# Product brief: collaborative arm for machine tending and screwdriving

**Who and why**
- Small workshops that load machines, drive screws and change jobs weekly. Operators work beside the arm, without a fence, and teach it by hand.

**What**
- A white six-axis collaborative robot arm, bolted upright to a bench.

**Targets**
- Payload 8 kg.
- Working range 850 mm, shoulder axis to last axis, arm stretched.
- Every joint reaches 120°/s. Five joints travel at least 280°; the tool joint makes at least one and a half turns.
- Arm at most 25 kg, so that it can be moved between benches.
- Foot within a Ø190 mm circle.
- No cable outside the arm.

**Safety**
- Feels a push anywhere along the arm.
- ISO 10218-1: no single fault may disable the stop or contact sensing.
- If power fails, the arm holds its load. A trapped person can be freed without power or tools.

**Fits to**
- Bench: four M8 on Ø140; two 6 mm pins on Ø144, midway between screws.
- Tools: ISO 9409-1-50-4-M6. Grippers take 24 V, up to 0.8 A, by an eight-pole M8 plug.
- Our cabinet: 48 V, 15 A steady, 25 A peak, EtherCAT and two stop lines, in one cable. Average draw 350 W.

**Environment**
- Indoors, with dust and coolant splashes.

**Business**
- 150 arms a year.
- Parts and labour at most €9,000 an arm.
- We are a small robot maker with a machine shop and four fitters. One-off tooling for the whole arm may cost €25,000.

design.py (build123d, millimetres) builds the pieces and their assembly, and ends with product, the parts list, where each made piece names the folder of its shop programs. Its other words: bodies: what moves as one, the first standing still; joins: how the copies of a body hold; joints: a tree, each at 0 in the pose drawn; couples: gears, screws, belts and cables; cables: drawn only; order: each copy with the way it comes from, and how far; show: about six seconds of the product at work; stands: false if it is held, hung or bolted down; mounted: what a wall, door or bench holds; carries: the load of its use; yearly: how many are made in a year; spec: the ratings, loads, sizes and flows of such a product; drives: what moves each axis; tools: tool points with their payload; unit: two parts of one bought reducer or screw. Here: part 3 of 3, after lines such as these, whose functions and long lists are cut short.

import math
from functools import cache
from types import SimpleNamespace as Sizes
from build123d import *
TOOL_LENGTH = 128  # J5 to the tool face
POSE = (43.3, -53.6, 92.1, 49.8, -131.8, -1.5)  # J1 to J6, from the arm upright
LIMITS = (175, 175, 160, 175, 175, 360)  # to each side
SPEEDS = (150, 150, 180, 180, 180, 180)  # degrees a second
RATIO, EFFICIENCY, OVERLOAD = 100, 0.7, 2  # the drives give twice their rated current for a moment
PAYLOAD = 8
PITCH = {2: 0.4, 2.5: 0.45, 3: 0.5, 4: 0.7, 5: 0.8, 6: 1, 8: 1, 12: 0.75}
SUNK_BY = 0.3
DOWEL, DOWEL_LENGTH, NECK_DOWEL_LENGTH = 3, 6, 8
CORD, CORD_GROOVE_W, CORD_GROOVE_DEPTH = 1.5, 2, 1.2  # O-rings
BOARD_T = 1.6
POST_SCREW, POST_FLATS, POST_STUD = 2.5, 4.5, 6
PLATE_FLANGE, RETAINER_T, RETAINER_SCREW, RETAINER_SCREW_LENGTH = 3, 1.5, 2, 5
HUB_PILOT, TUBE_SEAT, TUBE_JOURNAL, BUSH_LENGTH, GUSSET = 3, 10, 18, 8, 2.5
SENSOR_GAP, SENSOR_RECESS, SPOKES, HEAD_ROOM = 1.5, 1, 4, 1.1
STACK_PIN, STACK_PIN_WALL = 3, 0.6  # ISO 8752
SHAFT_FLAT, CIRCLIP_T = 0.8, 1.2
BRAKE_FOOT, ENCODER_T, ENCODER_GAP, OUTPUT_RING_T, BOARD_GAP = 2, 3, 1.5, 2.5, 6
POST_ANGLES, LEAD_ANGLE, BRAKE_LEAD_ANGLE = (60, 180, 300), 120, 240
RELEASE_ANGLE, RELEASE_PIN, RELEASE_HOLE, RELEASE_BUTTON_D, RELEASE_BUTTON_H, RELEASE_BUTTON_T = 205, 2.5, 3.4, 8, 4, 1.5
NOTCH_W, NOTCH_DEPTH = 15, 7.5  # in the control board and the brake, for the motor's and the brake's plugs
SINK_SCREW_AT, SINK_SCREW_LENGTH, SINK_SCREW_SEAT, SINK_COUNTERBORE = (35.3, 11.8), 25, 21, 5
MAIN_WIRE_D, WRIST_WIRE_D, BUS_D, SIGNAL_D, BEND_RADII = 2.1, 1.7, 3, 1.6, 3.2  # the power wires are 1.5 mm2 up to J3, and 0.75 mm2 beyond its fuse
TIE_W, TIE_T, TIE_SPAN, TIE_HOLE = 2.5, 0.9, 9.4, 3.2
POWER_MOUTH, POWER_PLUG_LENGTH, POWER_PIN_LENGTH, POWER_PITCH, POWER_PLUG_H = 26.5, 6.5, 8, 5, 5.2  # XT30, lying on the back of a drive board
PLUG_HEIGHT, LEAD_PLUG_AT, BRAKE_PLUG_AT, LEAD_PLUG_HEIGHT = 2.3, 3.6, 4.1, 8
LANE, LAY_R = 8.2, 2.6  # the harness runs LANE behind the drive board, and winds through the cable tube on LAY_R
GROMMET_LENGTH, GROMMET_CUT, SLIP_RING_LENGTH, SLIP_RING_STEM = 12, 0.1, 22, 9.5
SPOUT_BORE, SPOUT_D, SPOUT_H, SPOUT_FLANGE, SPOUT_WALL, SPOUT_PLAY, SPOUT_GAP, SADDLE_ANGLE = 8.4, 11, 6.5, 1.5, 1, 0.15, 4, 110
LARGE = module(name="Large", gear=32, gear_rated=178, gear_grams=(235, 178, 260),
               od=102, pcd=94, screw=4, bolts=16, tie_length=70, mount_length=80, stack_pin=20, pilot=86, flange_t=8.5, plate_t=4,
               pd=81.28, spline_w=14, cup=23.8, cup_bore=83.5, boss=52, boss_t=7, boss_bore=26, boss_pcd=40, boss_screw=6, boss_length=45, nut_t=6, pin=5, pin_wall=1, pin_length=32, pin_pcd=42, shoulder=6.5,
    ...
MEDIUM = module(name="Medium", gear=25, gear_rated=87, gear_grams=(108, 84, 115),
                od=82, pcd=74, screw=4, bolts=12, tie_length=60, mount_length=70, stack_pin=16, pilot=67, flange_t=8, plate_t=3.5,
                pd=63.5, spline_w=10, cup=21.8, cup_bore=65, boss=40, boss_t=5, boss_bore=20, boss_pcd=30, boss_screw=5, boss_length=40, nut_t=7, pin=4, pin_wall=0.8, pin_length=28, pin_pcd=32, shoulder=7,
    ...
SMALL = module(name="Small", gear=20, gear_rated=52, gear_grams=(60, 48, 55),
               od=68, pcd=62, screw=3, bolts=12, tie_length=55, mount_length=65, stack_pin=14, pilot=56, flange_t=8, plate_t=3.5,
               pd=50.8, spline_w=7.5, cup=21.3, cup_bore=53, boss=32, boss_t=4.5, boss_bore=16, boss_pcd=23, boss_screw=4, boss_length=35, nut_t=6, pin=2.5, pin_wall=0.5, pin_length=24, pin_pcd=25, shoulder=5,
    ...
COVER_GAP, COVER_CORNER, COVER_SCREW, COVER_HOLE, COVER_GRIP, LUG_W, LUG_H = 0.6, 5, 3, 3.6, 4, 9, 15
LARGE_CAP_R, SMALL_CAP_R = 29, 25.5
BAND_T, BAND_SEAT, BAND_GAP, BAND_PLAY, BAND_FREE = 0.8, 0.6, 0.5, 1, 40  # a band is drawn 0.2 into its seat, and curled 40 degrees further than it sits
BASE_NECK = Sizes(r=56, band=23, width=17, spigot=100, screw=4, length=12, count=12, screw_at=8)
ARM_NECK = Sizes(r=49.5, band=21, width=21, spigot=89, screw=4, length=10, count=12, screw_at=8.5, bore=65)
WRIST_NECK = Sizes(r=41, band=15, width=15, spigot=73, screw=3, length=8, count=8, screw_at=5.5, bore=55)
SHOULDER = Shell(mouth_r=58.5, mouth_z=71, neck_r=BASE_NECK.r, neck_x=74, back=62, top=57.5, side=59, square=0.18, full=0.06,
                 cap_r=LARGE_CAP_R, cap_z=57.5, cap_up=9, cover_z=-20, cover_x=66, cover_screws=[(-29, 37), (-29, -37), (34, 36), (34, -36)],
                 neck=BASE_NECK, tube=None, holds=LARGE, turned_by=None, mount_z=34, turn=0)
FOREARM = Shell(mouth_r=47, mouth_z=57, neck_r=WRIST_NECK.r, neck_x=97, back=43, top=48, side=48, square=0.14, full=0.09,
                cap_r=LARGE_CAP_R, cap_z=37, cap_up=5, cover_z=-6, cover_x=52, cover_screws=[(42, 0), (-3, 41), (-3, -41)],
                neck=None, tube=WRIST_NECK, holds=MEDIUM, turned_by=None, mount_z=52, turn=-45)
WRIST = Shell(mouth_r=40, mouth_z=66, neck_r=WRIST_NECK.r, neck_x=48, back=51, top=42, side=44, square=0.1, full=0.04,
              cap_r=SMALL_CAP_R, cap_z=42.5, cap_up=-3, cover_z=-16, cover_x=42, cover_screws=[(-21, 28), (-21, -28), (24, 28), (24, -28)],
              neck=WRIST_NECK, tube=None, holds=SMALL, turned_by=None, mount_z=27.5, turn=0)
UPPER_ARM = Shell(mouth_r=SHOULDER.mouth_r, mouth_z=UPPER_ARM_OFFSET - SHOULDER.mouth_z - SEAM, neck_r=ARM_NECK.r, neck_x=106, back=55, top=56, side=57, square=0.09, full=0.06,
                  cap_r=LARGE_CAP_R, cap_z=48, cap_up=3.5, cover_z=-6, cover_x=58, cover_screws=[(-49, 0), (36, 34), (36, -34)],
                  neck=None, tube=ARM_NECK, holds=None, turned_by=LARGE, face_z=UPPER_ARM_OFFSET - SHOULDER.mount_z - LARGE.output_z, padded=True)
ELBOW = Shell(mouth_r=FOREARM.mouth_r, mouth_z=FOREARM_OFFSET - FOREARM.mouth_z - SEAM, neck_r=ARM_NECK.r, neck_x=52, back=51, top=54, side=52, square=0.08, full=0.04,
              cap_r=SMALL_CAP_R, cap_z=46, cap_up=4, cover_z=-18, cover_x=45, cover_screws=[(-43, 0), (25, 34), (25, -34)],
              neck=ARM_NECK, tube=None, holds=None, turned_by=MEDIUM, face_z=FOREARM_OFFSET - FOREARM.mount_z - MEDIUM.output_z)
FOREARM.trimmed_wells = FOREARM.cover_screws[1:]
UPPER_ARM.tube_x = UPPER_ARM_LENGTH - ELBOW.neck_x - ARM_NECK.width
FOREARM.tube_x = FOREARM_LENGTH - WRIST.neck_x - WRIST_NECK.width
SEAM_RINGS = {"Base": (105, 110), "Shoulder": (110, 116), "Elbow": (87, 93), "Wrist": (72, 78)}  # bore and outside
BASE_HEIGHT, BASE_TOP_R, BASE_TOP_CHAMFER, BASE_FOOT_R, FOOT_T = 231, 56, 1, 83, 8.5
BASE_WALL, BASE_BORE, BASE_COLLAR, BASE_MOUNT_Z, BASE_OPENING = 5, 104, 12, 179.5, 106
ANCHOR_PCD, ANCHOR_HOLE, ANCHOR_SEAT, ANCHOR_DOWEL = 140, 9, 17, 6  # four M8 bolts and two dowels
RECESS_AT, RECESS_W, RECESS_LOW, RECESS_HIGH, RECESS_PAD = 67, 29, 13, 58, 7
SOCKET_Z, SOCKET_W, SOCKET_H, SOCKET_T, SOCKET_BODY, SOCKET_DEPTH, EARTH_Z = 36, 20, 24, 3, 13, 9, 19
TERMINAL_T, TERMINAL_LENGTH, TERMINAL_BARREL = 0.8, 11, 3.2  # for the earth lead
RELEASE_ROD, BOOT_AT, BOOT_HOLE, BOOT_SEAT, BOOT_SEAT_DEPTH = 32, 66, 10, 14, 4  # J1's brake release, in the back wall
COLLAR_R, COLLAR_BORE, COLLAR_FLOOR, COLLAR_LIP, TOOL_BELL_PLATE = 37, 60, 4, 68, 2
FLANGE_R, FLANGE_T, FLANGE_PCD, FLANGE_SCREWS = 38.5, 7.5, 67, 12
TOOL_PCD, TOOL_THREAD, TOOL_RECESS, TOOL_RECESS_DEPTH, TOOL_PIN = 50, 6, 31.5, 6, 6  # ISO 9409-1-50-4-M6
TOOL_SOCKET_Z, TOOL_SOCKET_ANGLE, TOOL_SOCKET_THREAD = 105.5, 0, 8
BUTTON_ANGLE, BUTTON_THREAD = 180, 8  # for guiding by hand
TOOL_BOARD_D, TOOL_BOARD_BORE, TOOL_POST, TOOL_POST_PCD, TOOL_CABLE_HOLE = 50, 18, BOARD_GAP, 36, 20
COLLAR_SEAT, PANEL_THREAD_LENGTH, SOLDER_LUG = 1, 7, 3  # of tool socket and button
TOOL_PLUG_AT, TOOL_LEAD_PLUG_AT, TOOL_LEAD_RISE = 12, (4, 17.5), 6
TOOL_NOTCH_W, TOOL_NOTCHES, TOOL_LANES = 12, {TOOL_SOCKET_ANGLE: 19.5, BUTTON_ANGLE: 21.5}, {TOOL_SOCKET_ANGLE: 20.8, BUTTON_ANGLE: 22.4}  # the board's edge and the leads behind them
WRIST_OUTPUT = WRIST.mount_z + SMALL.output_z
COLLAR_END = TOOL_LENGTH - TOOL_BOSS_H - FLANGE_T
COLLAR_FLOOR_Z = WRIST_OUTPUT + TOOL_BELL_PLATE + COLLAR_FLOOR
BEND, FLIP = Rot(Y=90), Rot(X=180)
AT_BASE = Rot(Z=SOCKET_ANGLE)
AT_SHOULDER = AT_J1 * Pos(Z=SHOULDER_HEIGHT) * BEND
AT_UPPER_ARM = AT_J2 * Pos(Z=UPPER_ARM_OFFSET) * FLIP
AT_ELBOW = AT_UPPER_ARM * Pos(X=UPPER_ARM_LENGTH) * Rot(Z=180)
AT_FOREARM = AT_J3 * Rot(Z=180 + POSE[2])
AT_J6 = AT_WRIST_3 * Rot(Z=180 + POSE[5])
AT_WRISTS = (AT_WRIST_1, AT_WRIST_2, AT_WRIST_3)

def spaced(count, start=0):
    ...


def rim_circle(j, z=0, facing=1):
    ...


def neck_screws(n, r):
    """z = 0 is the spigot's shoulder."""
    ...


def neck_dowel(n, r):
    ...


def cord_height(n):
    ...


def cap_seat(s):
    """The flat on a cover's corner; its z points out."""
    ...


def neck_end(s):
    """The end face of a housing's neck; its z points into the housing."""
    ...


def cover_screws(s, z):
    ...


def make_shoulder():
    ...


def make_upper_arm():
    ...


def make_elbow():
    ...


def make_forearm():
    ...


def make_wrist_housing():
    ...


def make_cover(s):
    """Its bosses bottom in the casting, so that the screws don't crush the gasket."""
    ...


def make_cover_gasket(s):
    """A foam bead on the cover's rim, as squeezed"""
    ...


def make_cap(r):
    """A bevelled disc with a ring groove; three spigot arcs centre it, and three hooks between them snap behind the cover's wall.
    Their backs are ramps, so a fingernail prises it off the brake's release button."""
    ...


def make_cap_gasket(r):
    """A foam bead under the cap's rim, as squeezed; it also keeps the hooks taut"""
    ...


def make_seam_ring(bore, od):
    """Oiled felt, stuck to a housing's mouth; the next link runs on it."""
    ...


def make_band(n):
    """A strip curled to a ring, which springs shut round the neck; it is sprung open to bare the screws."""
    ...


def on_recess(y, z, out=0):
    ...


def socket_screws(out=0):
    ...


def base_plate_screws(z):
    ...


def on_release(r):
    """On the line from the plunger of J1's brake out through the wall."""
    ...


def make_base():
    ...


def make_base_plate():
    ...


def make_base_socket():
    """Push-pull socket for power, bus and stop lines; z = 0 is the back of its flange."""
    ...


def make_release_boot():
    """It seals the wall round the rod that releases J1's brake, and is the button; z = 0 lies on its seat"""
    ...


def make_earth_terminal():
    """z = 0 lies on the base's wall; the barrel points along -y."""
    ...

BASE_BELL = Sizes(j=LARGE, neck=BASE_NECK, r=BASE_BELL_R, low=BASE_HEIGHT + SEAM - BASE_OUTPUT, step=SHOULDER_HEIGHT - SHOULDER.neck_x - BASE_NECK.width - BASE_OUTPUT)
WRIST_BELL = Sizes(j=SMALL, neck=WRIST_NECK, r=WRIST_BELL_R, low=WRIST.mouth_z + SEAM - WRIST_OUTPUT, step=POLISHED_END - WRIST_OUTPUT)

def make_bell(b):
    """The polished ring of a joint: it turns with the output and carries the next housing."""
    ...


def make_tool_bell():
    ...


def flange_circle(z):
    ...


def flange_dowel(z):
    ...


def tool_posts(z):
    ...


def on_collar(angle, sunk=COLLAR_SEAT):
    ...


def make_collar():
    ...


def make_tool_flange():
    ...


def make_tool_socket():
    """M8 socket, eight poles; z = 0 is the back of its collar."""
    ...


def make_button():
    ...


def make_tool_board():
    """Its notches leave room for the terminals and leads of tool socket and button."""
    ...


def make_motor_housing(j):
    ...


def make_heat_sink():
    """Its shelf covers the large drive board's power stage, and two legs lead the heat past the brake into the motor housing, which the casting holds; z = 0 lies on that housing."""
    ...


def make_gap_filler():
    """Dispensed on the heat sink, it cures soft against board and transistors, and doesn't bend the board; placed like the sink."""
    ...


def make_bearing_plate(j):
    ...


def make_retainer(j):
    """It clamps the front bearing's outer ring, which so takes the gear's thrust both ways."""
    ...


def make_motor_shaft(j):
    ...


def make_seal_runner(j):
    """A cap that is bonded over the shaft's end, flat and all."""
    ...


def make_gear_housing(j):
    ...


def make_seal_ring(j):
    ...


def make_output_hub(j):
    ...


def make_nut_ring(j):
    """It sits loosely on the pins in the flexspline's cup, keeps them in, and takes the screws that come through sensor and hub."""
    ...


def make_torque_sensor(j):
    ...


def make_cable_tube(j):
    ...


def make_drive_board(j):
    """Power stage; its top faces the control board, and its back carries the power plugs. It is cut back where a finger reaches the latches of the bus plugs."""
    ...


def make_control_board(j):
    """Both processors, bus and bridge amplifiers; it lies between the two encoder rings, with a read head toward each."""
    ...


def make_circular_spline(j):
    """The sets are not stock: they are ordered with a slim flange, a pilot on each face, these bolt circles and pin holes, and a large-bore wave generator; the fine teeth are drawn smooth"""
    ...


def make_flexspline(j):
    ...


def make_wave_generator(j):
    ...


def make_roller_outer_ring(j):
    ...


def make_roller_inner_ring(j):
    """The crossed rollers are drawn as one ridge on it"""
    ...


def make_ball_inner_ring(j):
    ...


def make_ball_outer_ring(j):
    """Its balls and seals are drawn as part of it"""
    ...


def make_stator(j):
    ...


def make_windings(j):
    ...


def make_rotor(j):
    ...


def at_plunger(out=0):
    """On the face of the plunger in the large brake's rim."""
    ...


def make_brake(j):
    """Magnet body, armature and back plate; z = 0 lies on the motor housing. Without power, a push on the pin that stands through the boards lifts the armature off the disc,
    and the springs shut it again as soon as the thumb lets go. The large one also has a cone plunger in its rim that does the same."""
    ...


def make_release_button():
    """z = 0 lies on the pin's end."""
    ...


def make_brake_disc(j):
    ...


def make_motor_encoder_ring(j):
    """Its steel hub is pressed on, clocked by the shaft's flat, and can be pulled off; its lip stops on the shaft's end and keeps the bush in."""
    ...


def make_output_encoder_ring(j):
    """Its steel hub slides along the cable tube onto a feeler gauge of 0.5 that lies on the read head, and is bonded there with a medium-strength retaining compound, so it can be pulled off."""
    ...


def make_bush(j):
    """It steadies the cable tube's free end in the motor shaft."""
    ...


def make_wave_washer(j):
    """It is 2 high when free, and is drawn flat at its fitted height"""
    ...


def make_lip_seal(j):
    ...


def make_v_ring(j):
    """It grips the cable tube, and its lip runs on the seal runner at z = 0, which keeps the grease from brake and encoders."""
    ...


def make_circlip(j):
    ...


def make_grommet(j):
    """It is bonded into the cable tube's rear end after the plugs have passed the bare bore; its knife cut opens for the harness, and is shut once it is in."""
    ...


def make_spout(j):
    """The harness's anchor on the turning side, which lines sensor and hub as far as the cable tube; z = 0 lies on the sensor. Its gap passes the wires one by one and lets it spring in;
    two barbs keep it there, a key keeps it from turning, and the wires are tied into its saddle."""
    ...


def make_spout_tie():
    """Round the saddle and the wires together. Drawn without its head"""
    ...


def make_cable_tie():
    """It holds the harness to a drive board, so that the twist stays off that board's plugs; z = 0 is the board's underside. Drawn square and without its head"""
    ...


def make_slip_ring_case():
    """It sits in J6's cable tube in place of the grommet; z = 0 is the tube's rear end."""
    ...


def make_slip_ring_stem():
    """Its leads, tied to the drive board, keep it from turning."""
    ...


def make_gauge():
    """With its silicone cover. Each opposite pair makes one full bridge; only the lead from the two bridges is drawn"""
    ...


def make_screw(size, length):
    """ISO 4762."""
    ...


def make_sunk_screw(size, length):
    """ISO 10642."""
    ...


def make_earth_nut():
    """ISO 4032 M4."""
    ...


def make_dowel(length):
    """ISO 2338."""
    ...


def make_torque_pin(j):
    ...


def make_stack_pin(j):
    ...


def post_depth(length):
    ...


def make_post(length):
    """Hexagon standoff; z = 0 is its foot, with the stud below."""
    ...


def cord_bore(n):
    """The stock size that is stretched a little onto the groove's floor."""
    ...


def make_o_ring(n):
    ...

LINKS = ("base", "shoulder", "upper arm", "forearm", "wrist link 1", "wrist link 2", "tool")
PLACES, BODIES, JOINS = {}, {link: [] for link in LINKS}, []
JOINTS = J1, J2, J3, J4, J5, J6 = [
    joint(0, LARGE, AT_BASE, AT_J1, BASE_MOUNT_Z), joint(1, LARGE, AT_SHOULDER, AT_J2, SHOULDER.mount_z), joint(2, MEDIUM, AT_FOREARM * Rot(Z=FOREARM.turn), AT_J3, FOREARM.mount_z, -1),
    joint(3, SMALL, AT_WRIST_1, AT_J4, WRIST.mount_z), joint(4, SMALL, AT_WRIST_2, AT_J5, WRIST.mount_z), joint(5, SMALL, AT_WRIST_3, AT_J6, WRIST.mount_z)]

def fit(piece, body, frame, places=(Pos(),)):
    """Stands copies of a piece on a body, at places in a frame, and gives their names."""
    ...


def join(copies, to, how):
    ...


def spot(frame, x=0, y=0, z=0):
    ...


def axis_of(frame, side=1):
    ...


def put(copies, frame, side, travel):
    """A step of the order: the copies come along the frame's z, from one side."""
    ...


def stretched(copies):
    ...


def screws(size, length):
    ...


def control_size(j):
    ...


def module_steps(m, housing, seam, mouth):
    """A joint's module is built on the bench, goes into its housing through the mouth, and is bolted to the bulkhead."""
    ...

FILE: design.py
def harness_steps(m):
    """Once the link is on, the harness is threaded through the bare cable tube; spout and grommet then go round it, and it is tied on the turning and on the fixed side."""
    j, face = m.j, m.output * Pos(Z=m.j.output_z - SENSOR_RECESS)
    tied = lambda tie, to: {"put": join(tie, to, "tie"), "in_place": "tied"}
    spout = join(fit(f"Spout {j.tube_bore}", m.turns, face), m.sensor, "snap")
    grommet = [] if m is J6 else [stretched(join(fit(f"Grommet {j.tube_bore}", m.turns, m.output * Pos(Z=j.tube_z) * FLIP), m.tube, "glue"))]
    return [put(spout, face, 1, 35), tied(fit("Spout tie", m.turns, face * Pos(Z=SPOUT_H - TIE_W - 1.4)), spout), *grommet,
            tied(fit("Cable tie", m.housed_in, m.case * Pos(j.tie_r, 0, j.drive_z)), m.drive_board)]


def rim_screws(m):
    j = m.j
    return put(fit(screws(j.rim_screw, 2 * j.rim_grip), m.turns, m.output, rim_circle(j, j.output_z + j.rim_grip)), m.output, 1, 75)


def neck_steps(s, piece, body, frame, spigot):
    """A housing slides over the spigot and its pin, and is screwed all round; the band then hides the heads."""
    n, at = s.neck, frame * neck_end(s)
    seat = n.r - BAND_SEAT - SUNK_BY
    housing = fit(piece, body, frame)
    pin = at * neck_dowel(n, seat - NECK_DOWEL_LENGTH)[0]
    steps = [put(join(fit("Neck dowel", body, pin), [f"{spigot}-{len(PLACES[spigot])}"], "press"), pin, 1, 12),
             stretched(fit(f"O-ring {cord_bore(n)}", body, at * Pos(Z=cord_height(n)))), put(housing, at, 1, n.width + 5)]
    for place in neck_screws(n, seat):
        steps.append(put(fit(f"Sunk screw M{n.screw}x{n.length}", body, at, [place]), at * place, 1, n.length + 3))
    gap_to_back = max((at * Rot(Z=angle) for angle in spaced(4)), key=lambda place: place.x_axis.direction.Y)
    return housing, steps + [stretched(join(fit(f"Band {2 * n.r:g}", body, gap_to_back), housing, "clamp"))]


def cover_steps(s, piece, body, frame):
    """The foam beads are dispensed on cover and cap, and cure there before these go on."""
    cover, seat = fit(piece, body, frame), frame * cap_seat(s)
    cap = fit(f"Cap {2 * s.cap_r:g}", body, seat)

    def with_gasket(copy, name, place):
        return {"group": copy[0], "steps": [{"put": copy}, {"put": join(fit(f"{name} gasket", body, place), copy, "glue"), "in_place": "poured"}]}

    return [with_gasket(cover, piece, frame), put([f"@{cover[0]}"], frame, -1, 50), put(fit(screws(COVER_SCREW, 12), body, frame, cover_screws(s, s.cover_z - COVER_GRIP)), frame, -1, 55),
            with_gasket(join(cap, cover, "snap"), f"Cap {2 * s.cap_r:g}", seat), put([f"@{cap[0]}"], seat, 1, 10)]


def bell_steps(m, piece):
    return [put(fit(piece, m.turns, m.output * Pos(Z=m.j.output_z)), m.output, 1, 40), rim_screws(m), *harness_steps(m)]


def socket_steps():
    """The socket, and the earth screw with its terminal and nut, while the base is still empty."""
    recess, inside = AT_BASE * on_recess(0, SOCKET_Z), AT_BASE * on_recess(0, EARTH_Z, -RECESS_PAD) * Rot(Y=180)
    return [put(fit("Base socket", "base", recess), recess, 1, 30), put(fit(screws(POST_SCREW, 8), "base", AT_BASE, socket_screws(SOCKET_T - 1.5)), recess, 1, 25),
            put(fit("Earth screw", "base", AT_BASE * on_recess(0, EARTH_Z)), recess, 1, 25), put(fit("Earth terminal", "base", inside), inside, 1, 10),
            put(fit("Earth nut", "base", inside * Pos(Z=TERMINAL_T)), inside, 1, 10)]


def release_steps(base):
    """J1's release pin faces the table, so a rod is screwed into its brake's plunger through the wall, and ends under a rubber button."""
    rod, boot = J1.case * Pos(Z=LARGE.rear_z) * at_plunger(), AT_BASE * on_release(BOOT_AT)[0]
    return [put(fit("Release rod", "base", rod), rod, 1, RELEASE_ROD + 10), put(join(fit("Release boot", "base", boot), base, "press"), boot, 1, 15)]


def base_plate_steps():
    return [put(fit("Base plate", "base", AT_BASE * Pos(Z=0.2)), AT_BASE, -1, 10), put(fit("Sunk screw M3x8", "base", AT_BASE, base_plate_screws(0.2)), AT_BASE, -1, 15)]

def tool_steps():
    """The collar with the tool's board, socket and button, and the flange that shuts it; all four plugs go in on top of the board."""
    at, face = AT_J6 * Pos(Z=WRIST_OUTPUT), AT_J6 * Pos(Z=COLLAR_END)
    collar, board_z = fit("Collar", "tool", at), COLLAR_FLOOR_Z + TOOL_POST
    socket, button = at * on_collar(TOOL_SOCKET_ANGLE)[0], at * on_collar(BUTTON_ANGLE)[0]
    dowel = join(fit("Dowel", "tool", face, flange_dowel(-DOWEL_LENGTH / 2)), collar, "press")
    return [put(fit("Tool bell", "tool", at), at, 1, 40), {"group": "collar", "steps": [{"put": collar}, put(dowel, at, 1, 10)]}, put(["@collar"], at, 1, 20), rim_screws(J6), *harness_steps(J6),
            put(fit("Tool socket", "tool", socket), socket, 1, 15), put(fit("Guiding button", "tool", button), button, 1, 15),
            put(fit(f"Standoff {TOOL_POST}", "tool", AT_J6, tool_posts(COLLAR_FLOOR_Z)), at, 1, 30), put(fit("Tool board", "tool", AT_J6 * Pos(Z=board_z)), at, 1, 15),
            put(fit(screws(POST_SCREW, 5), "tool", AT_J6, tool_posts(board_z + BOARD_T)), at, 1, 15),
            put(fit("Tool flange", "tool", face), at, 1, 10), put(fit(screws(3, 8), "tool", face, flange_circle(FLANGE_T - 3.5)), at, 1, 20)]


def order_of_assembly():
    """From the base outward."""
    # The steps list the harness's spouts, grommets and ties, but not its plugs
    base = fit("Base", "base", AT_BASE)
    mouth = lambda s: s.mouth_z - s.mount_z
    steps = [{"put": base}, *socket_steps(), *module_steps(J1, base, "Base", BASE_HEIGHT - BASE_MOUNT_Z), *release_steps(base), *bell_steps(J1, "Base bell"), *base_plate_steps()]
    shoulder, neck = neck_steps(SHOULDER, "Shoulder", "shoulder", AT_SHOULDER, "Base bell")
    steps += [*neck, *module_steps(J2, shoulder, "Shoulder", mouth(SHOULDER)), put(fit("Upper arm", "upper arm", AT_UPPER_ARM), J2.output, 1, 60), rim_screws(J2), *harness_steps(J2)]
    steps += neck_steps(ELBOW, "Elbow", "upper arm", AT_ELBOW, "Upper arm")[1]
    forearm = fit("Forearm", "forearm", AT_FOREARM)
    steps += [{"group": "forearm", "steps": [{"put": forearm}, *module_steps(J3, forearm, "Elbow", mouth(FOREARM))]}, put(["@forearm"], J3.output, -1, 80), rim_screws(J3), *harness_steps(J3)]
    for m, frame in zip((J4, J5, J6), AT_WRISTS):
        housing, neck = neck_steps(WRIST, "Wrist housing", m.housed_in, frame, "Forearm" if m is J4 else "Wrist bell")
        steps += [*neck, *module_steps(m, housing, "Wrist", mouth(WRIST)), *(tool_steps() if m is J6 else bell_steps(m, "Wrist bell"))]
    covers = [(SHOULDER, "Shoulder cover", "shoulder", AT_SHOULDER), (UPPER_ARM, "Upper arm cover", "upper arm", AT_UPPER_ARM), (ELBOW, "Elbow cover", "upper arm", AT_ELBOW),
              (FOREARM, "Forearm cover", "forearm", AT_FOREARM), *((WRIST, "Wrist cover", link, frame) for link, frame in zip(LINKS[3:], AT_WRISTS))]
    return steps + [step for cover in covers for step in cover_steps(*cover)]


ORDER = order_of_assembly()


# ================================================================ harness
def corner(body, frame, x, y, z):
    return body, (frame * Pos(x, y, z)).position


def polar(body, frame, r, angle, z):
    return corner(body, frame * Rot(Z=angle), r, 0, z)


def cable(d, finish, corners):
    """A cable that runs straight from corner to corner and takes each in an arc."""
    ways = [(b[1] - a[1]).normalized() for a, b in zip(corners, corners[1:])]
    points = [(*corners[0], ways[0])]
    for (body, at), before, after in zip(corners[1:], ways, ways[1:]):
        lead = BEND_RADII * d * math.tan(math.radians(before.get_angle(after)) / 2)
        for point, way in ((at - before * lead, before), (at + after * lead, after)):
            if (point - points[-1][1]).length > 0.3:
                points.append((body, point, way))
    points.append((*corners[-1], ways[-1]))
    return {"d": d, "finish": finish, "through": [[body, [round(v, 2) for v in point], [round(v, 3) for v in way]] for body, point, way in points]}


# lay: its angle in a cable tube; pin: its place across a power plug; level: how it is staggered where the leads cross; outlet: y and z where it leaves the base socket
PLUS = Sizes(finish="red rubber", lay=-170, pin=-POWER_PITCH / 2, level=-3, outlet=(0.5, SOCKET_Z + 4))
MINUS = Sizes(finish="black rubber", lay=-90, pin=POWER_PITCH / 2, level=0, outlet=(4, SOCKET_Z + 3))
BUS = Sizes(finish="green rubber", lay=90, pin=0, level=3.5, outlet=(-2.5, SOCKET_Z + 1.5))
SENSOR = Sizes(finish="grey rubber", lay=0)


def at_plug(m, c, side, out=None):
    """On the line out of a plug, that far beyond its back, or in its socket. side: 1 for the lead from the housing's neck, -1 for that from the cable tube.
    The bus always comes from the base into the IN socket, so J3, whose module sits reversed, has its two bus leads crossed."""
    j = m.j
    if c is BUS:
        angle, back, z = m.sense * j.bus_angle, j.control_d / 2 + 1, j.control_z - PLUG_HEIGHT
    else:
        angle, back, z = j.power_angle, POWER_MOUTH + POWER_PLUG_LENGTH, j.drive_z - POWER_PLUG_H / 2
    return corner(m.housed_in, m.case * Rot(Z=side * angle), back - (3 if c is BUS else POWER_PLUG_LENGTH + POWER_PIN_LENGTH) if out is None else back + out, c.pin, z)


def in_tube(m, c, z, body=None, frame=None):
    """A lead's place at the rear end of the cable tube, or with body and frame at the front."""
    return polar(body or m.housed_in, frame or m.case, LAY_R, c.lay, z)


def from_spout(m, c, out):
    return in_tube(m, c, m.j.output_z - SENSOR_RECESS + SPOUT_H + out, m.turns, m.output)


def in_lane(m, c, x, z):
    return corner(m.housed_in, m.case, x, LAY_R * math.sin(math.radians(c.lay)), z)


def service_loop(m, c):
    """From its plug round a loop that lets it be unplugged, and through the tie behind the drive board to the cable tube."""
    j, lane = m.j, m.j.drive_z - LANE
    turn, back, sag = j.bus_loop if c is BUS else (8 - c.pin / 2, 41 - c.pin, 0)
    return [at_plug(m, c, -1), at_plug(m, c, -1, turn), in_lane(m, c, back, lane - sag), in_lane(m, c, j.tie_r + 4, lane), in_tube(m, c, lane)]


def slack_lay(m, c):
    """Between the two ties the single wires wind loosely through the tube; they have 1.5 to spare, and the joint's twist takes up 0.9."""
    x = (m.case.inverse() * m.output).x_axis.direction
    wind, low, high, steps = 360 + math.degrees(math.atan2(x.Y, x.X)), m.j.tube_z + 8, m.j.output_z - 16, 8
    return [in_tube(m, c, low + (high - low) * k / steps, m.turns if k > steps / 2 else m.housed_in, m.case * Rot(Z=wind * k / steps)) for k in range(steps + 1)]


def at_slip_ring(c):
    """The ends of a lead on its stem and on its case."""
    return in_tube(J6, c, SMALL.tube_z - 1), in_tube(J6, c, SMALL.tube_z + SLIP_RING_LENGTH, J6.turns, J6.output)


def harness(c):
    """Eight lengths, from the base socket to the tool board."""
    bus, (y, z), side = c is BUS, c.outlet, LAY_R * math.sin(math.radians(c.lay))
    through = lambda m: service_loop(m, c) + slack_lay(m, c)
    plug = lambda m, out=9: [at_plug(m, c, 1, out), at_plug(m, c, 1)]
    socket = [corner("base", AT_BASE, RECESS_AT - SOCKET_DEPTH - x, y, z) for x in (0, 10.5 if bus else 7.5)]
    upper_arm = [corner("upper arm", AT_UPPER_ARM, x, y, c.level - 4) for x, y in ((UPPER_ARM.neck_x, -side), (UPPER_ARM.tube_x - 40, side))] + [corner("upper arm", AT_ELBOW, ELBOW.neck_x + 10, -side, ELBOW.face_z - 20 + c.level)]
    forearm = [corner("forearm", AT_FOREARM, x, side + wide, low + c.level) for x, wide, low in ((56, -16, -10), (FOREARM.neck_x, 0, 0), (FOREARM.tube_x + 25, 0, 0))]
    tool_z = COLLAR_FLOOR_Z + TOOL_POST + BOARD_T + PLUG_HEIGHT
    tool_board = [in_tube(J6, c, tool_z - WRIST.mount_z, J6.turns, J6.output), corner("tool", AT_J6, (TOOL_PLUG_AT + 2) * (1 if bus else -1), side, tool_z)]
    stem, case = at_slip_ring(c)
    main = [[*socket, *plug(J1, 10.5)], [*through(J1), from_spout(J1, c, 13 if bus else 16 + c.level / 2), *plug(J2, 11 + c.level)],
            [*through(J2), from_spout(J2, c, 11), *upper_arm, from_spout(J3, c, 12), *through(J3)[::-1]]]
    onward = lambda m, to: [*through(m), from_spout(m, c, 11 if bus else 7.5 + c.level / 2), *plug(to)]
    wrist = [[*plug(J3, 10 if bus else 5)[::-1], *forearm, *plug(J4, 10 - 0.9 * c.level)], onward(J4, J5), onward(J5, J6),
             [*service_loop(J6, c), stem], [case, *tool_board]]
    return [cable(BUS_D if bus else d, c.finish, corners) for d, lengths in ((MAIN_WIRE_D, main), (WRIST_WIRE_D, wrist)) for corners in lengths]


def joint_leads(m):
    """Motor, brake and torque sensor to the joint's own boards. The brake's lead hangs in a loop in its notch, and the sensor's is bonded to its face as far as the spout's gap."""
    j, r, bend = m.j, m.j.board_d / 2, BEND_RADII * SIGNAL_D + 0.3
    fixed = lambda radius, angle, z: polar(m.housed_in, m.case, radius, angle, z)
    plug_z, lane, top, face = j.drive_z + BOARD_T + LEAD_PLUG_HEIGHT, j.drive_z - LANE + 2.1, j.control_z + BOARD_T + 1.5, j.output_z - SENSOR_RECESS + 1.3
    motor = [fixed(j.lead_r, LEAD_ANGLE, z) for z in (j.floor_z + 1, j.rear_z - 3)] + [fixed(r - LEAD_PLUG_AT, LEAD_ANGLE, plug_z + z) for z in (7, 0)]
    loop = ((NOTCH_W / 2, j.rear_z - 2.5), (1 - NOTCH_W / 2, j.rear_z - 2.5), (0, plug_z + 2), (0, plug_z - LEAD_PLUG_HEIGHT / 2))
    brake = [corner(m.housed_in, m.case * Rot(Z=BRAKE_LEAD_ANGLE), r - BRAKE_PLUG_AT, across, z) for across, z in loop]
    gauge = [polar(m.turns, m.output, radius, 0, face) for radius in (sum(j.window) / 2 - 1.8, LAY_R)]
    board = [fixed(LAY_R, 0, lane), fixed(j.control_d / 2 + bend + 1, 0, lane), fixed(j.control_d / 2 + bend + 1, 0, top), fixed(j.control_d / 2 - 1, 0, top)]
    stem, case = at_slip_ring(SENSOR)
    sensor = [[*gauge, case], [stem, *board]] if m is J6 else [[*gauge, *slack_lay(m, SENSOR)[::-1], *board]]
    return [cable(j.lead_d, "black rubber", motor), cable(SIGNAL_D, "blue rubber", brake), *(cable(SIGNAL_D, SENSOR.finish, corners) for corners in sensor)]


def end_leads():
    """Tool socket and button a quarter round the collar to the top of the tool board, and the earth from the base socket to its screw."""
    (plug_x, plug_y), plug_z, lugs = TOOL_LEAD_PLUG_AT, COLLAR_FLOOR_Z + TOOL_POST + BOARD_T + 1.5, COLLAR_R - COLLAR_SEAT - PANEL_THREAD_LENGTH - SOLDER_LUG

    def lead(angle, y):
        lane = TOOL_LANES[angle] + y
        ways = ((lugs + 1, y, TOOL_SOCKET_Z), (lane, y, TOOL_SOCKET_Z), (lane, plug_y + y, TOOL_SOCKET_Z + TOOL_LEAD_RISE), (plug_x + 4, plug_y + y, plug_z), (plug_x, plug_y + y, plug_z))
        return [corner("tool", AT_J6 * Rot(Z=angle), *at) for at in ways]

    button = [cable(1, finish, lead(BUTTON_ANGLE, y)) for finish, y in (("red rubber", 0.6), ("black rubber", -0.6))]
    back, barrel, aside = RECESS_AT - SOCKET_DEPTH, RECESS_AT - RECESS_PAD - TERMINAL_BARREL / 2, -TERMINAL_LENGTH - 7
    earth = [corner("base", AT_BASE, *at) for at in ((back, -3, SOCKET_Z - 4), (back - 7, -3, SOCKET_Z - 4), (back - 4, aside, SOCKET_Z - 4), (barrel, aside, EARTH_Z), (barrel, 2 - TERMINAL_LENGTH, EARTH_Z))]
    return [cable(SIGNAL_D, "grey rubber", lead(TOOL_SOCKET_ANGLE, 0)), *button, cable(SIGNAL_D, "yellow rubber", earth)]


# ================================================================ the list of pieces
WHITE, SILVER, BRIGHT = "#f4f4f2 paint", "#c9cad0 anodised aluminium", "polished aluminium"
CASTING, BAR = "aluminium A356", "aluminium 6061-T6"


def made(name, material, finish, **more):
    return {name: {"folder": name.lower().replace(" ", "_"), "material": material, "finish": finish, **more}}


def bought(name, sold_as, material, finish, grams, **more):
    return {name: {"bought": sold_as, "material": material, "finish": finish, "grams": grams, **more}}


def thread(male, d, low, high):
    return {"male": male, "d": d, "pitch": PITCH[d], "from": [0, 0, low], "to": [0, 0, high]}


def spring_pin(name, d, length):
    return bought(name, f"slotted spring pin ISO 8752 {d} x {length}, heavy duty", "spring steel", "oiled spring steel", round(0.0037 * d ** 2 * length, 1))


def module_pieces(j):
    gear = f"strain wave reducer, high-torque cup component set {j.gear}, {RATIO} to 1, {j.gear_rated} N m"
    motor = f"frameless torque motor {j.motor_od} x {j.stack}, bore {j.rotor_bore}, {j.torque} N m, 48 V {j.amps} A"
    roller = f"crossed roller bearing {j.roller_d} x {j.roller_od} x {j.roller_w}, split outer ring, {j.roller_kn} kN"
    brake = f"spring-applied disc brake {j.brake_d} x {j.brake_h}, {j.brake_nm} N m, 12 V, with spring-return hand release"
    plunger = {"threads": [{**thread(False, POST_SCREW, 0, 0), "from": spot(at_plunger()), "to": spot(at_plunger(-POST_STUD - 1))}]} if j is LARGE else {}
    rows = [made(f"{j.name} {piece}", BAR, "aluminium") for piece in ("motor housing", "bearing plate", "gear housing", "seal ring", "output hub")]
    rows += [made(f"{j.name} motor shaft", "stainless steel 303", "stainless steel"), made(f"{j.name} cable tube", "stainless steel 304", "stainless steel"),
             made(f"{j.name} nut ring", "alloy steel 42CrMo4", "blackened steel"), made(f"{j.name} torque sensor", "alloy steel 42CrMo4", "nickel"),
             bought(f"{j.name} circular spline", gear, "cast iron", "grey steel", j.gear_grams[0]), bought(f"{j.name} flexspline", gear, "alloy steel", "bright steel", j.gear_grams[1]),
             bought(f"{j.name} wave generator", gear, "bearing steel", "bright steel", j.gear_grams[2]),
             bought(f"{j.name} stator", motor, "laminated silicon steel", "steel", j.motor_grams[0]), bought(f"{j.name} windings", motor, "copper, potted", "copper", j.motor_grams[1]),
             bought(f"{j.name} rotor", motor, "steel ring with neodymium magnets", "nickel", j.motor_grams[2]),
             bought(f"{j.name} roller bearing outer ring", roller, "bearing steel", "ground steel", j.roller_grams[0]),
             bought(f"{j.name} roller bearing inner ring", roller, "bearing steel", "ground steel", j.roller_grams[1]),
             bought(f"{j.name} brake", brake, "steel", "zinc steel", j.brake_grams[0], **plunger), bought(f"{j.name} brake disc", brake, "steel with friction lining", "dark grey steel", j.brake_grams[1]),
             spring_pin(f"{j.name} torque pin", j.pin, j.pin_length), spring_pin(f"{j.name} stack pin", STACK_PIN, j.stack_pin), made(f"{j.name} drive board", "FR4", "green"),
             bought(f"{j.name} lip seal", f"rotary shaft seal {j.seal_d} x {j.seal_od} x {j.seal_w}, nbr", "rubber NBR", "black rubber", round(j.seal_d / 10))]
    return rows + shaft_pieces(j)


def shaft_pieces(j):
    """What goes by a shaft's size; the medium and the small module share it."""
    ball, large = f"BEARING {j.ball}" if j is LARGE else f"ball bearing {j.ball}-2RS, {j.journal} x {j.ball_od} x {j.ball_w}", j is LARGE
    ring_of = lambda bore, t: f"axial nonius encoder ring {j.encoder_d} x {bore} x {t}, 32 and 31 pole pairs of {j.pole} mm"
    return [bought(f"Bearing {j.ball} inner ring", ball, "bearing steel", "ground steel", 8 if large else 2), bought(f"Bearing {j.ball} outer ring", ball, "bearing steel", "ground steel", 14 if large else 4),
            bought(f"Wave washer {j.ball_od}", f"wave washer for bearings, {j.ball_od} outside, 2 free, 40 N", "spring steel", "blackened steel", 1),
            bought(f"Circlip {j.journal}", f"shaft circlip DIN 471 {j.journal} x {CIRCLIP_T}", "spring steel", "blackened steel", 1.5),
            bought(f"Bush {j.tube}", f"plain bush {j.tube} x {j.shaft_bore} x {BUSH_LENGTH}, PTFE-filled polymer", "PTFE", "#d9cf9a plastic", 0.7),
            bought(f"Motor encoder ring {j.encoder_d}", ring_of(j.journal, ENCODER_T), "bonded ferrite on a steel hub", "dark grey steel", 9 if large else 8),
            bought(f"Output encoder ring {j.encoder_d}", ring_of(j.tube, OUTPUT_RING_T), "bonded ferrite on a steel hub", "dark grey steel", 11 if large else 9),
            bought(f"V-ring {j.tube}", f"V-ring seal V-{j.tube}A for a shaft of {j.tube}, nbr", "rubber NBR", "black rubber", 0.7 if large else 0.6),
            bought(f"Grommet {j.tube_bore}", f"split rubber sleeve grommet for a hole of {j.tube_bore}, {GROMMET_LENGTH} long", "rubber", "black rubber", 0.9 if large else 0.6),
            made(f"Spout {j.tube_bore}", "PA12", "white plastic"), made(f"Seal runner {j.journal}", "stainless steel 303", "stainless steel"),
            made(f"Bearing retainer {j.ball_od}", "stainless steel 304", "stainless steel"), made(f"{control_size(j)} control board", "FR4", "green")]


def fastener_pieces():
    standards = {"Screw ": "ISO4762 ", "Sunk screw ": "ISO10642 "}
    rows = [{name: {"bought": name.replace(kind, standard)}} for kind, standard in standards.items() for name in PLACES if name.startswith(kind)]
    rows += [{"Earth screw": {"bought": "ISO4762 M4x12", "finish": "stainless steel"}, "Earth nut": {"bought": "ISO4032 M4", "finish": "stainless steel"}}]
    rows += [{"Dowel": {"bought": f"ISO2338 {DOWEL}x{DOWEL_LENGTH}"}, "Neck dowel": {"bought": f"ISO2338 {DOWEL}x{NECK_DOWEL_LENGTH}"}}]
    rows += [{f"O-ring {cord_bore(n)}": {"bought": f"ORING {cord_bore(n)}x{CORD}"}} for n in NECKS]
    lengths = {f"Standoff {length}": length for length in (LARGE.post, SMALL.post, BOARD_GAP)} | {"Release rod": RELEASE_ROD}
    return rows + [bought(name, f"hexagon standoff M{POST_SCREW} x {length}, male and female", "brass", "brass", round(length / 8, 1),
                          threads=[thread(True, POST_SCREW, 0, -POST_STUD), thread(False, POST_SCREW, length, length - post_depth(length))])
                   for name, length in lengths.items()]


def all_pieces():
    rows = [made(name, CASTING, WHITE) for name in ("Base", "Shoulder", "Upper arm", "Elbow", "Forearm", "Wrist housing")]
    shells = [name for name in PLACES if f"{name} gasket" in PLACES]
    rows += [made(name, "PA12", WHITE) for name in shells]
    rows += [bought(f"{name} gasket", f"silicone foam sealant, dispensed on the {name.lower()}", "foam", "#e4e4e2 rubber", 0.4) for name in shells]
    rows += [made(f"{name} seam ring", "felt", "dark grey felt") for name in SEAM_RINGS]
    slip_ring = f"capsule slip ring {SMALL.tube_bore} x {SLIP_RING_LENGTH}, 16 gold ways, 48 V 2 A, for 100 Mbit Ethernet and strain gauges"
    rows += [bought("Slip ring case", slip_ring, "aluminium", "black plastic", 3), bought("Slip ring stem", slip_ring, "PBT", "black plastic", 4)]
    rows += [made(f"Band {2 * n.r:g}", "aluminium 5052-H32", SILVER, flexible=True) for n in NECKS]
    rows += [made(name, BAR, BRIGHT) for name in ("Base bell", "Wrist bell", "Tool bell")]
    rows += [made("Collar", BAR, "#1c1c1e anodised aluminium"), made("Tool flange", "aluminium 7075-T6", "#ece9e4 polished nickel"), made("Base plate", "aluminium 5052-H32", "aluminium"), made("Tool board", "FR4", "green"),
             bought("Base socket", "push-pull hybrid panel socket, 12 poles, 48 V 25 A", "PBT", "black plastic", 14),
             bought("Tool socket", "M8 panel socket, 8 poles, 24 V 2 A", "brass", "nickel", 5, threads=[thread(True, TOOL_SOCKET_THREAD, 0, -PANEL_THREAD_LENGTH)]),
             bought("Guiding button", "metal push button 8 mm, momentary, 24 V", "stainless steel", "stainless steel", 4, threads=[thread(True, BUTTON_THREAD, 0, -PANEL_THREAD_LENGTH)]),
             bought("Earth terminal", "crimp ring terminal M4, 1.5 mm2", "copper", "tin", 0.7), bought("Cable tie", f"cable tie 100 x {TIE_W}", "PA6", "black plastic", 0.1, flexible=True),
             bought("Spout tie", f"cable tie 100 x {TIE_W}, closed round", "PA6", "black plastic", 0.1, flexible=True),
             made("Heat sink", BAR, "aluminium"), bought("Gap filler", "thermal gap filler, silicone, 3.5 W/m K, dispensed", "silicone", "#8fb4d9 rubber", 1.2),
             bought("Release button", f"push-on button cap {RELEASE_BUTTON_D} for a pin of {RELEASE_PIN}", "PA6", "red plastic", 0.2),
             bought("Release boot", f"rubber push-button boot for a hole of {BOOT_HOLE}", "rubber EPDM", "#e4e4e2 rubber", 0.7),
             bought("Strain gauge", "foil strain gauge 350 ohm, half-bridge shear pattern, under a silicone cover", "polyimide", "#b8742a plastic", 0.01)]
    rows += [*(row for j in (LARGE, MEDIUM, SMALL) for row in module_pieces(j)), *fastener_pieces()]
    return {name: entry for row in rows for name, entry in row.items()}


def move(*angles, seconds):
    return {"move": {m.name: round(angle - POSE[m.k], 1) for m, angle in zip(JOINTS, angles)}, "seconds": seconds}


def copies(name, piece):
    return [place * piece for place in PLACES[name]]


NECKS = (BASE_NECK, ARM_NECK, WRIST_NECK)

if __name__ == "__main__":
    assembly = Compound(children=[
        *copies("Base", make_base()),  # Base
        *copies("Base socket", make_base_socket()),  # Base socket
        *copies("Base plate", make_base_plate()),  # Base plate
        *copies("Release rod", make_post(RELEASE_ROD)),  # Release rod
        *copies("Release boot", make_release_boot()),  # Release boot
        *copies("Base bell", make_bell(BASE_BELL)),  # Base bell
        *copies("Shoulder", make_shoulder()),  # Shoulder
        *copies("Band 112", make_band(BASE_NECK)),  # Band 112
        *copies("Upper arm", make_upper_arm()),  # Upper arm
        *copies("Elbow", make_elbow()),  # Elbow
        *copies("Band 99", make_band(ARM_NECK)),  # Band 99
        *copies("Forearm", make_forearm()),  # Forearm
        *copies("Wrist housing", make_wrist_housing()),  # Wrist housing
        *copies("Band 82", make_band(WRIST_NECK)),  # Band 82
        *copies("Wrist bell", make_bell(WRIST_BELL)),  # Wrist bell
        *copies("Collar", make_collar()),  # Collar
        *copies("Tool bell", make_tool_bell()),  # Tool bell
        *copies("Tool socket", make_tool_socket()),  # Tool socket
        *copies("Guiding button", make_button()),  # Guiding button
        *copies("Tool board", make_tool_board()),  # Tool board
        *copies("Tool flange", make_tool_flange()),  # Tool flange
        *copies("Shoulder cover", make_cover(SHOULDER)),  # Shoulder cover
        *copies("Cap 58", make_cap(LARGE_CAP_R)),  # Cap 58
        *copies("Upper arm cover", make_cover(UPPER_ARM)),  # Upper arm cover
        *copies("Elbow cover", make_cover(ELBOW)),  # Elbow cover
        *copies("Cap 51", make_cap(SMALL_CAP_R)),  # Cap 51
        *copies("Forearm cover", make_cover(FOREARM)),  # Forearm cover
        *copies("Wrist cover", make_cover(WRIST)),  # Wrist cover
        *copies("Shoulder cover gasket", make_cover_gasket(SHOULDER)),  # Shoulder cover gasket
        *copies("Upper arm cover gasket", make_cover_gasket(UPPER_ARM)),  # Upper arm cover gasket
        *copies("Elbow cover gasket", make_cover_gasket(ELBOW)),  # Elbow cover gasket
        *copies("Forearm cover gasket", make_cover_gasket(FOREARM)),  # Forearm cover gasket
        *copies("Wrist cover gasket", make_cover_gasket(WRIST)),  # Wrist cover gasket
        *copies("Cap 58 gasket", make_cap_gasket(LARGE_CAP_R)),  # Cap 58 gasket
        *copies("Cap 51 gasket", make_cap_gasket(SMALL_CAP_R)),  # Cap 51 gasket
        *copies("Base seam ring", make_seam_ring(*SEAM_RINGS["Base"])),  # Base seam ring
        *copies("Shoulder seam ring", make_seam_ring(*SEAM_RINGS["Shoulder"])),  # Shoulder seam ring
        *copies("Elbow seam ring", make_seam_ring(*SEAM_RINGS["Elbow"])),  # Elbow seam ring
        *copies("Wrist seam ring", make_seam_ring(*SEAM_RINGS["Wrist"])),  # Wrist seam ring
        *copies("Large motor housing", make_motor_housing(LARGE)),  # Large motor housing
        *copies("Large stator", make_stator(LARGE)),  # Large stator
        *copies("Large wave generator", make_wave_generator(LARGE)),  # Large wave generator
        *copies("Large windings", make_windings(LARGE)),  # Large windings
        *copies("Large motor shaft", make_motor_shaft(LARGE)),  # Large motor shaft
        *copies("Large rotor", make_rotor(LARGE)),  # Large rotor
        *copies("Large bearing plate", make_bearing_plate(LARGE)),  # Large bearing plate
        *copies("Large seal ring", make_seal_ring(LARGE)),  # Large seal ring
        *copies("Large output hub", make_output_hub(LARGE)),  # Large output hub
        *copies("Large torque sensor", make_torque_sensor(LARGE)),  # Large torque sensor
        *copies("Large flexspline", make_flexspline(LARGE)),  # Large flexspline
        *copies("Large cable tube", make_cable_tube(LARGE)),  # Large cable tube
        *copies("Large gear housing", make_gear_housing(LARGE)),  # Large gear housing
        *copies("Large roller bearing outer ring", make_roller_outer_ring(LARGE)),  # Large roller bearing outer ring
        *copies("Large roller bearing inner ring", make_roller_inner_ring(LARGE)),  # Large roller bearing inner ring
        *copies("Large lip seal", make_lip_seal(LARGE)),  # Large lip seal
        *copies("Large nut ring", make_nut_ring(LARGE)),  # Large nut ring
        *copies("Large torque pin", make_torque_pin(LARGE)),  # Large torque pin
        *copies("Large stack pin", make_stack_pin(LARGE)),  # Large stack pin
        *copies("Large circular spline", make_circular_spline(LARGE)),  # Large circular spline
        *copies("Large brake", make_brake(LARGE)),  # Large brake
        *copies("Large brake disc", make_brake_disc(LARGE)),  # Large brake disc
        *copies("Large drive board", make_drive_board(LARGE)),  # Large drive board
        *copies("Large control board", make_control_board(LARGE)),  # Large control board
        *copies("Heat sink", make_heat_sink()),  # Heat sink
        *copies("Gap filler", make_gap_filler()),  # Gap filler
        *copies("Medium motor housing", make_motor_housing(MEDIUM)),  # Medium motor housing
        *copies("Medium stator", make_stator(MEDIUM)),  # Medium stator
        *copies("Medium wave generator", make_wave_generator(MEDIUM)),  # Medium wave generator
        *copies("Medium windings", make_windings(MEDIUM)),  # Medium windings
        *copies("Medium motor shaft", make_motor_shaft(MEDIUM)),  # Medium motor shaft
        *copies("Medium rotor", make_rotor(MEDIUM)),  # Medium rotor
        *copies("Medium bearing plate", make_bearing_plate(MEDIUM)),  # Medium bearing plate
        *copies("Medium seal ring", make_seal_ring(MEDIUM)),  # Medium seal ring
        *copies("Medium output hub", make_output_hub(MEDIUM)),  # Medium output hub
        *copies("Medium torque sensor", make_torque_sensor(MEDIUM)),  # Medium torque sensor
        *copies("Medium flexspline", make_flexspline(MEDIUM)),  # Medium flexspline
        *copies("Medium cable tube", make_cable_tube(MEDIUM)),  # Medium cable tube
        *copies("Medium gear housing", make_gear_housing(MEDIUM)),  # Medium gear housing
        *copies("Medium roller bearing outer ring", make_roller_outer_ring(MEDIUM)),  # Medium roller bearing outer ring
        *copies("Medium roller bearing inner ring", make_roller_inner_ring(MEDIUM)),  # Medium roller bearing inner ring
        *copies("Medium lip seal", make_lip_seal(MEDIUM)),  # Medium lip seal
        *copies("Medium nut ring", make_nut_ring(MEDIUM)),  # Medium nut ring
        *copies("Medium torque pin", make_torque_pin(MEDIUM)),  # Medium torque pin
        *copies("Medium stack pin", make_stack_pin(MEDIUM)),  # Medium stack pin
        *copies("Medium circular spline", make_circular_spline(MEDIUM)),  # Medium circular spline
        *copies("Medium brake", make_brake(MEDIUM)),  # Medium brake
        *copies("Medium brake disc", make_brake_disc(MEDIUM)),  # Medium brake disc
        *copies("Medium drive board", make_drive_board(MEDIUM)),  # Medium drive board
        *copies("Small drive board", make_drive_board(SMALL)),  # Small drive board
        *copies("Small control board", make_control_board(SMALL)),  # Small control board
        *copies("Small motor housing", make_motor_housing(SMALL)),  # Small motor housing
        *copies("Small stator", make_stator(SMALL)),  # Small stator
        *copies("Small wave generator", make_wave_generator(SMALL)),  # Small wave generator
        *copies("Small windings", make_windings(SMALL)),  # Small windings
        *copies("Small motor shaft", make_motor_shaft(SMALL)),  # Small motor shaft
        *copies("Small rotor", make_rotor(SMALL)),  # Small rotor
        *copies("Small bearing plate", make_bearing_plate(SMALL)),  # Small bearing plate
        *copies("Small seal ring", make_seal_ring(SMALL)),  # Small seal ring
        *copies("Small output hub", make_output_hub(SMALL)),  # Small output hub
        *copies("Small torque sensor", make_torque_sensor(SMALL)),  # Small torque sensor
        *copies("Small flexspline", make_flexspline(SMALL)),  # Small flexspline
        *copies("Small cable tube", make_cable_tube(SMALL)),  # Small cable tube
        *copies("Small gear housing", make_gear_housing(SMALL)),  # Small gear housing
        *copies("Small roller bearing outer ring", make_roller_outer_ring(SMALL)),  # Small roller bearing outer ring
        *copies("Small roller bearing inner ring", make_roller_inner_ring(SMALL)),  # Small roller bearing inner ring
        *copies("Small lip seal", make_lip_seal(SMALL)),  # Small lip seal
        *copies("Small nut ring", make_nut_ring(SMALL)),  # Small nut ring
        *copies("Small torque pin", make_torque_pin(SMALL)),  # Small torque pin
        *copies("Small stack pin", make_stack_pin(SMALL)),  # Small stack pin
        *copies("Small circular spline", make_circular_spline(SMALL)),  # Small circular spline

        *copies("Small brake", make_brake(SMALL)),  # Small brake
        *copies("Small brake disc", make_brake_disc(SMALL)),  # Small brake disc
        *copies("Bearing 6704 inner ring", make_ball_inner_ring(SMALL)),  # Bearing 6704 inner ring
        *copies("Bearing 6704 outer ring", make_ball_outer_ring(SMALL)),  # Bearing 6704 outer ring
        *copies("Bearing 6805 inner ring", make_ball_inner_ring(LARGE)),  # Bearing 6805 inner ring
        *copies("Bearing 6805 outer ring", make_ball_outer_ring(LARGE)),  # Bearing 6805 outer ring
        *copies("Bearing retainer 27", make_retainer(SMALL)),  # Bearing retainer 27
        *copies("Bearing retainer 37", make_retainer(LARGE)),  # Bearing retainer 37
        *copies("Bush 14", make_bush(SMALL)),  # Bush 14
        *copies("Bush 18", make_bush(LARGE)),  # Bush 18
        *copies("Cable tie", make_cable_tie()),  # Cable tie
        *copies("Circlip 20", make_circlip(SMALL)),  # Circlip 20
        *copies("Circlip 25", make_circlip(LARGE)),  # Circlip 25
        *copies("Grommet 12", make_grommet(SMALL)),  # Grommet 12
        *copies("Grommet 16", make_grommet(LARGE)),  # Grommet 16
        *copies("Spout 12", make_spout(SMALL)),  # Spout 12
        *copies("Spout 16", make_spout(LARGE)),  # Spout 16
        *copies("Spout tie", make_spout_tie()),  # Spout tie
        *copies("Slip ring case", make_slip_ring_case()),  # Slip ring case
        *copies("Slip ring stem", make_slip_ring_stem()),  # Slip ring stem
        *copies("Release button", make_release_button()),  # Release button
        *copies("Seal runner 20", make_seal_runner(SMALL)),  # Seal runner 20
        *copies("Seal runner 25", make_seal_runner(LARGE)),  # Seal runner 25
        *copies("V-ring 14", make_v_ring(SMALL)),  # V-ring 14
        *copies("V-ring 18", make_v_ring(LARGE)),  # V-ring 18
        *copies("Motor encoder ring 30", make_motor_encoder_ring(SMALL)),  # Motor encoder ring 30
        *copies("Motor encoder ring 34", make_motor_encoder_ring(LARGE)),  # Motor encoder ring 34
        *copies("Output encoder ring 30", make_output_encoder_ring(SMALL)),  # Output encoder ring 30
        *copies("Output encoder ring 34", make_output_encoder_ring(LARGE)),  # Output encoder ring 34
        *copies("Strain gauge", make_gauge()),  # Strain gauge
        *copies("Wave washer 27", make_wave_washer(SMALL)),  # Wave washer 27
        *copies("Wave washer 37", make_wave_washer(LARGE)),  # Wave washer 37
        *copies("Dowel", make_dowel(DOWEL_LENGTH)),  # Dowel
        *copies("Earth nut", make_earth_nut()),  # Earth nut
        *copies("Earth screw", make_screw(4, 12)),  # Earth screw
        *copies("Earth terminal", make_earth_terminal()),  # Earth terminal
        *copies("Neck dowel", make_dowel(NECK_DOWEL_LENGTH)),  # Neck dowel
        *copies("O-ring 70", make_o_ring(WRIST_NECK)),  # O-ring 70
        *copies("O-ring 86", make_o_ring(ARM_NECK)),  # O-ring 86
        *copies("O-ring 97", make_o_ring(BASE_NECK)),  # O-ring 97
        *copies("Screw M2.5x5", make_screw(2.5, 5)),  # Screw M2.5x5
        *copies("Screw M2.5x8", make_screw(2.5, 8)),  # Screw M2.5x8
        *copies("Screw M2.5x25", make_screw(POST_SCREW, SINK_SCREW_LENGTH)),  # Screw M2.5x25
        *copies("Screw M3x8", make_screw(3, 8)),  # Screw M3x8
        *copies("Screw M3x12", make_screw(3, 12)),  # Screw M3x12
        *copies("Screw M3x55", make_screw(3, 55)),  # Screw M3x55
        *copies("Screw M3x65", make_screw(3, 65)),  # Screw M3x65
        *copies("Screw M4x16", make_screw(4, 16)),  # Screw M4x16
        *copies("Screw M4x35", make_screw(4, 35)),  # Screw M4x35
        *copies("Screw M4x60", make_screw(4, 60)),  # Screw M4x60
        *copies("Screw M4x70", make_screw(4, 70)),  # Screw M4x70
        *copies("Screw M4x80", make_screw(4, 80)),  # Screw M4x80
        *copies("Screw M5x16", make_screw(5, 16)),  # Screw M5x16
        *copies("Screw M5x40", make_screw(5, 40)),  # Screw M5x40
        *copies("Screw M6x45", make_screw(6, 45)),  # Screw M6x45
        *copies("Standoff 6", make_post(BOARD_GAP)),  # Standoff 6
        *copies("Standoff 16", make_post(SMALL.post)),  # Standoff 16
        *copies("Standoff 17", make_post(LARGE.post)),  # Standoff 17
        *copies("Sunk screw M2x5", make_sunk_screw(RETAINER_SCREW, RETAINER_SCREW_LENGTH)),  # Sunk screw M2x5
        *copies("Sunk screw M3x8", make_sunk_screw(3, 8)),  # Sunk screw M3x8
        *copies("Sunk screw M4x10", make_sunk_screw(4, 10)),  # Sunk screw M4x10
        *copies("Sunk screw M4x12", make_sunk_screw(4, 12)),  # Sunk screw M4x12
    ])

product = {
    "name": "Six-axis collaborative arm, 8 kg, 850 mm",
    "yearly": 150,
    "pieces": all_pieces(),
    "bodies": BODIES,
    # Every screw is set with medium thread locker, and the faces round a gear's grease, the base plate and the tool flange get liquid gasket; neither is listed
    # A joint's screws are grade 12.9, at 13 (M6), 7.5 (M5), 4 (M4) and 1.7 N m (M3); only a module's four tie bolts stay at 3 (M4) and 1.3 N m (M3).
    #   At a friction of 0.15 a sensor's rim then holds 520, 265 and 83 N m, and a module's mounting face 423, 222 and 105, against peaks of 336, 160 and 58.
    #   A flexspline's boss holds 260, 135 and 69 N m by friction, and its spring pins 368, 180 and 55 more at a quarter of their shear strength.
    # Dowels are m6 in H7 holes and lip seals are sold oversize; both are drawn at their nominal size
    "joins": JOINS,
    # The ranges are the controller's, with no hard stops; it also keeps the arm from meeting itself or its table.
    "joints": [{"name": m.name, "type": "hinge", "on": LINKS[m.k], "moves": LINKS[m.k + 1], "at": spot(m.case, z=m.j.roller_z + m.j.roller_w / 2), "axis": axis_of(m.case),
                "range": [round(side * LIMITS[m.k] - POSE[m.k], 1) for side in (-1, 1)]} for m in JOINTS]
    + [{"name": m.rotor, "type": "hinge", "on": m.housed_in, "moves": m.rotor, "at": spot(m.case), "axis": axis_of(m.case)} for m in JOINTS],
    "couples": [{"follows": m.rotor, "drive": m.name, "ratio": -m.sense * RATIO, "between": m.wave_generator + m.flexspline, "unit": True} for m in JOINTS],
    "drives": [{"joint": m.name, "by": m.stator + m.magnets, "rated": m.j.rated, "peak": m.j.peak, "speed": SPEEDS[m.k], "brake": True} for m in JOINTS],
    "tools": [{"on": "Tool flange-1", "at": spot(AT_J6, z=TOOL_LENGTH), "payload_kg": PAYLOAD}],
    # Rails: 48 V, 15 A steady and 25 A peak, from the cabinet's 20 A fuse through the base socket and the red and black wires, from drive board to drive board by XT30 plugs.
    #   A 10 A fuse on J3's board guards the wrists' thinner wires, and one of 2 A at the tool board's inlet that board.
    #   The controller shares that power out among the axes; the cabinet's resistor takes what the motors give back.
    #   Each drive board makes 12 V, 1 A for its brake and gate drivers, and from that 5 V, 0.5 A for its control board; the tool board makes 24 V, 1 A for the tool.
    # Motors: each on the three-phase bridge of its own drive board, by the thick black lead (J1 and J2 15 A, J3 10 A, J4 to J6 4.4 A, and twice that at peak).
    #   A board's heat goes through an earthed inner layer and the three brass posts to the motor housing; at J1 and J2 the heat sink takes most of it,
    #   and keeps the board within about 11 K of that housing at 15 A.
    # Brakes: each on its drive board's 12 V, by the blue lead, through two switches in series that are read back; they close when the power goes.
    #   Without power each opens only while its button is held: the red one under the cap, and J1's in the base's back wall.
    #   At every start the controller loads each closed brake with 1.25 times what its joint asks, and the shaft must not turn.
    # Encoders: a nonius read head on each face of the control board, 0.5 from its own ring and with its master side outward; poles so fine leave a five-hundredth of their field at the other head.
    # Torque sensors: the grey lead takes two bridges, each on four wires of its own, to two amplifiers; a resistor in each return shows that the bridge is fed.
    #   One processor drives the motor and reads the motor's encoder and one bridge;
    #   a second reads the output's encoder and the other bridge. They compare, and each can open one of the two torque-off relays.
    # Bus and stop: the green cable carries EtherCAT and two torque-off lines from control board to control board. The cabinet's stop button opens both lines,
    #   which blocks every gate driver and drops every brake, and its contactor cuts the 48 V.
    # Tool socket and guiding button: a flat grey lead and a pair of wires to the tool board. Earth: the yellow lead from the base socket to the terminal on the screw under it.
    # All leads through a joint are unjacketed fine-strand PTFE wires; those of J6 go through a slip ring.
    # Each lead has a keyed plug; a bundle is drawn as one strand that ends in its socket on the board
    "cables": [*harness(PLUS), *harness(MINUS), *harness(BUS), *(lead for m in JOINTS for lead in joint_leads(m)), *end_leads()],
    "order": ORDER,
    "show": [move(60, 10, 90, -10, -90, -180, seconds=1.5), move(60, 25, 100, -35, -90, -180, seconds=0.6), move(60, 10, 90, -10, -90, -180, seconds=0.5),
             move(-40, 25, 60, 5, -90, -180, seconds=1), move(-40, 38, 66, -14, -90, 185, seconds=2.1) | {"steady": True}, move(*POSE, seconds=1.6)],
    "carries": [{"on": ["Tool flange-1"], "newtons": round(9.81 * PAYLOAD)}],
    "stands": False,
    "mounted": ["Base-1"],
    "spec": {"grams": 22000, "volts": 48, "watts": 350, "mates": [["Tool flange-1", f"PCD {TOOL_PCD}"], ["Base-1", f"PCD {ANCHOR_PCD}"]]},
}
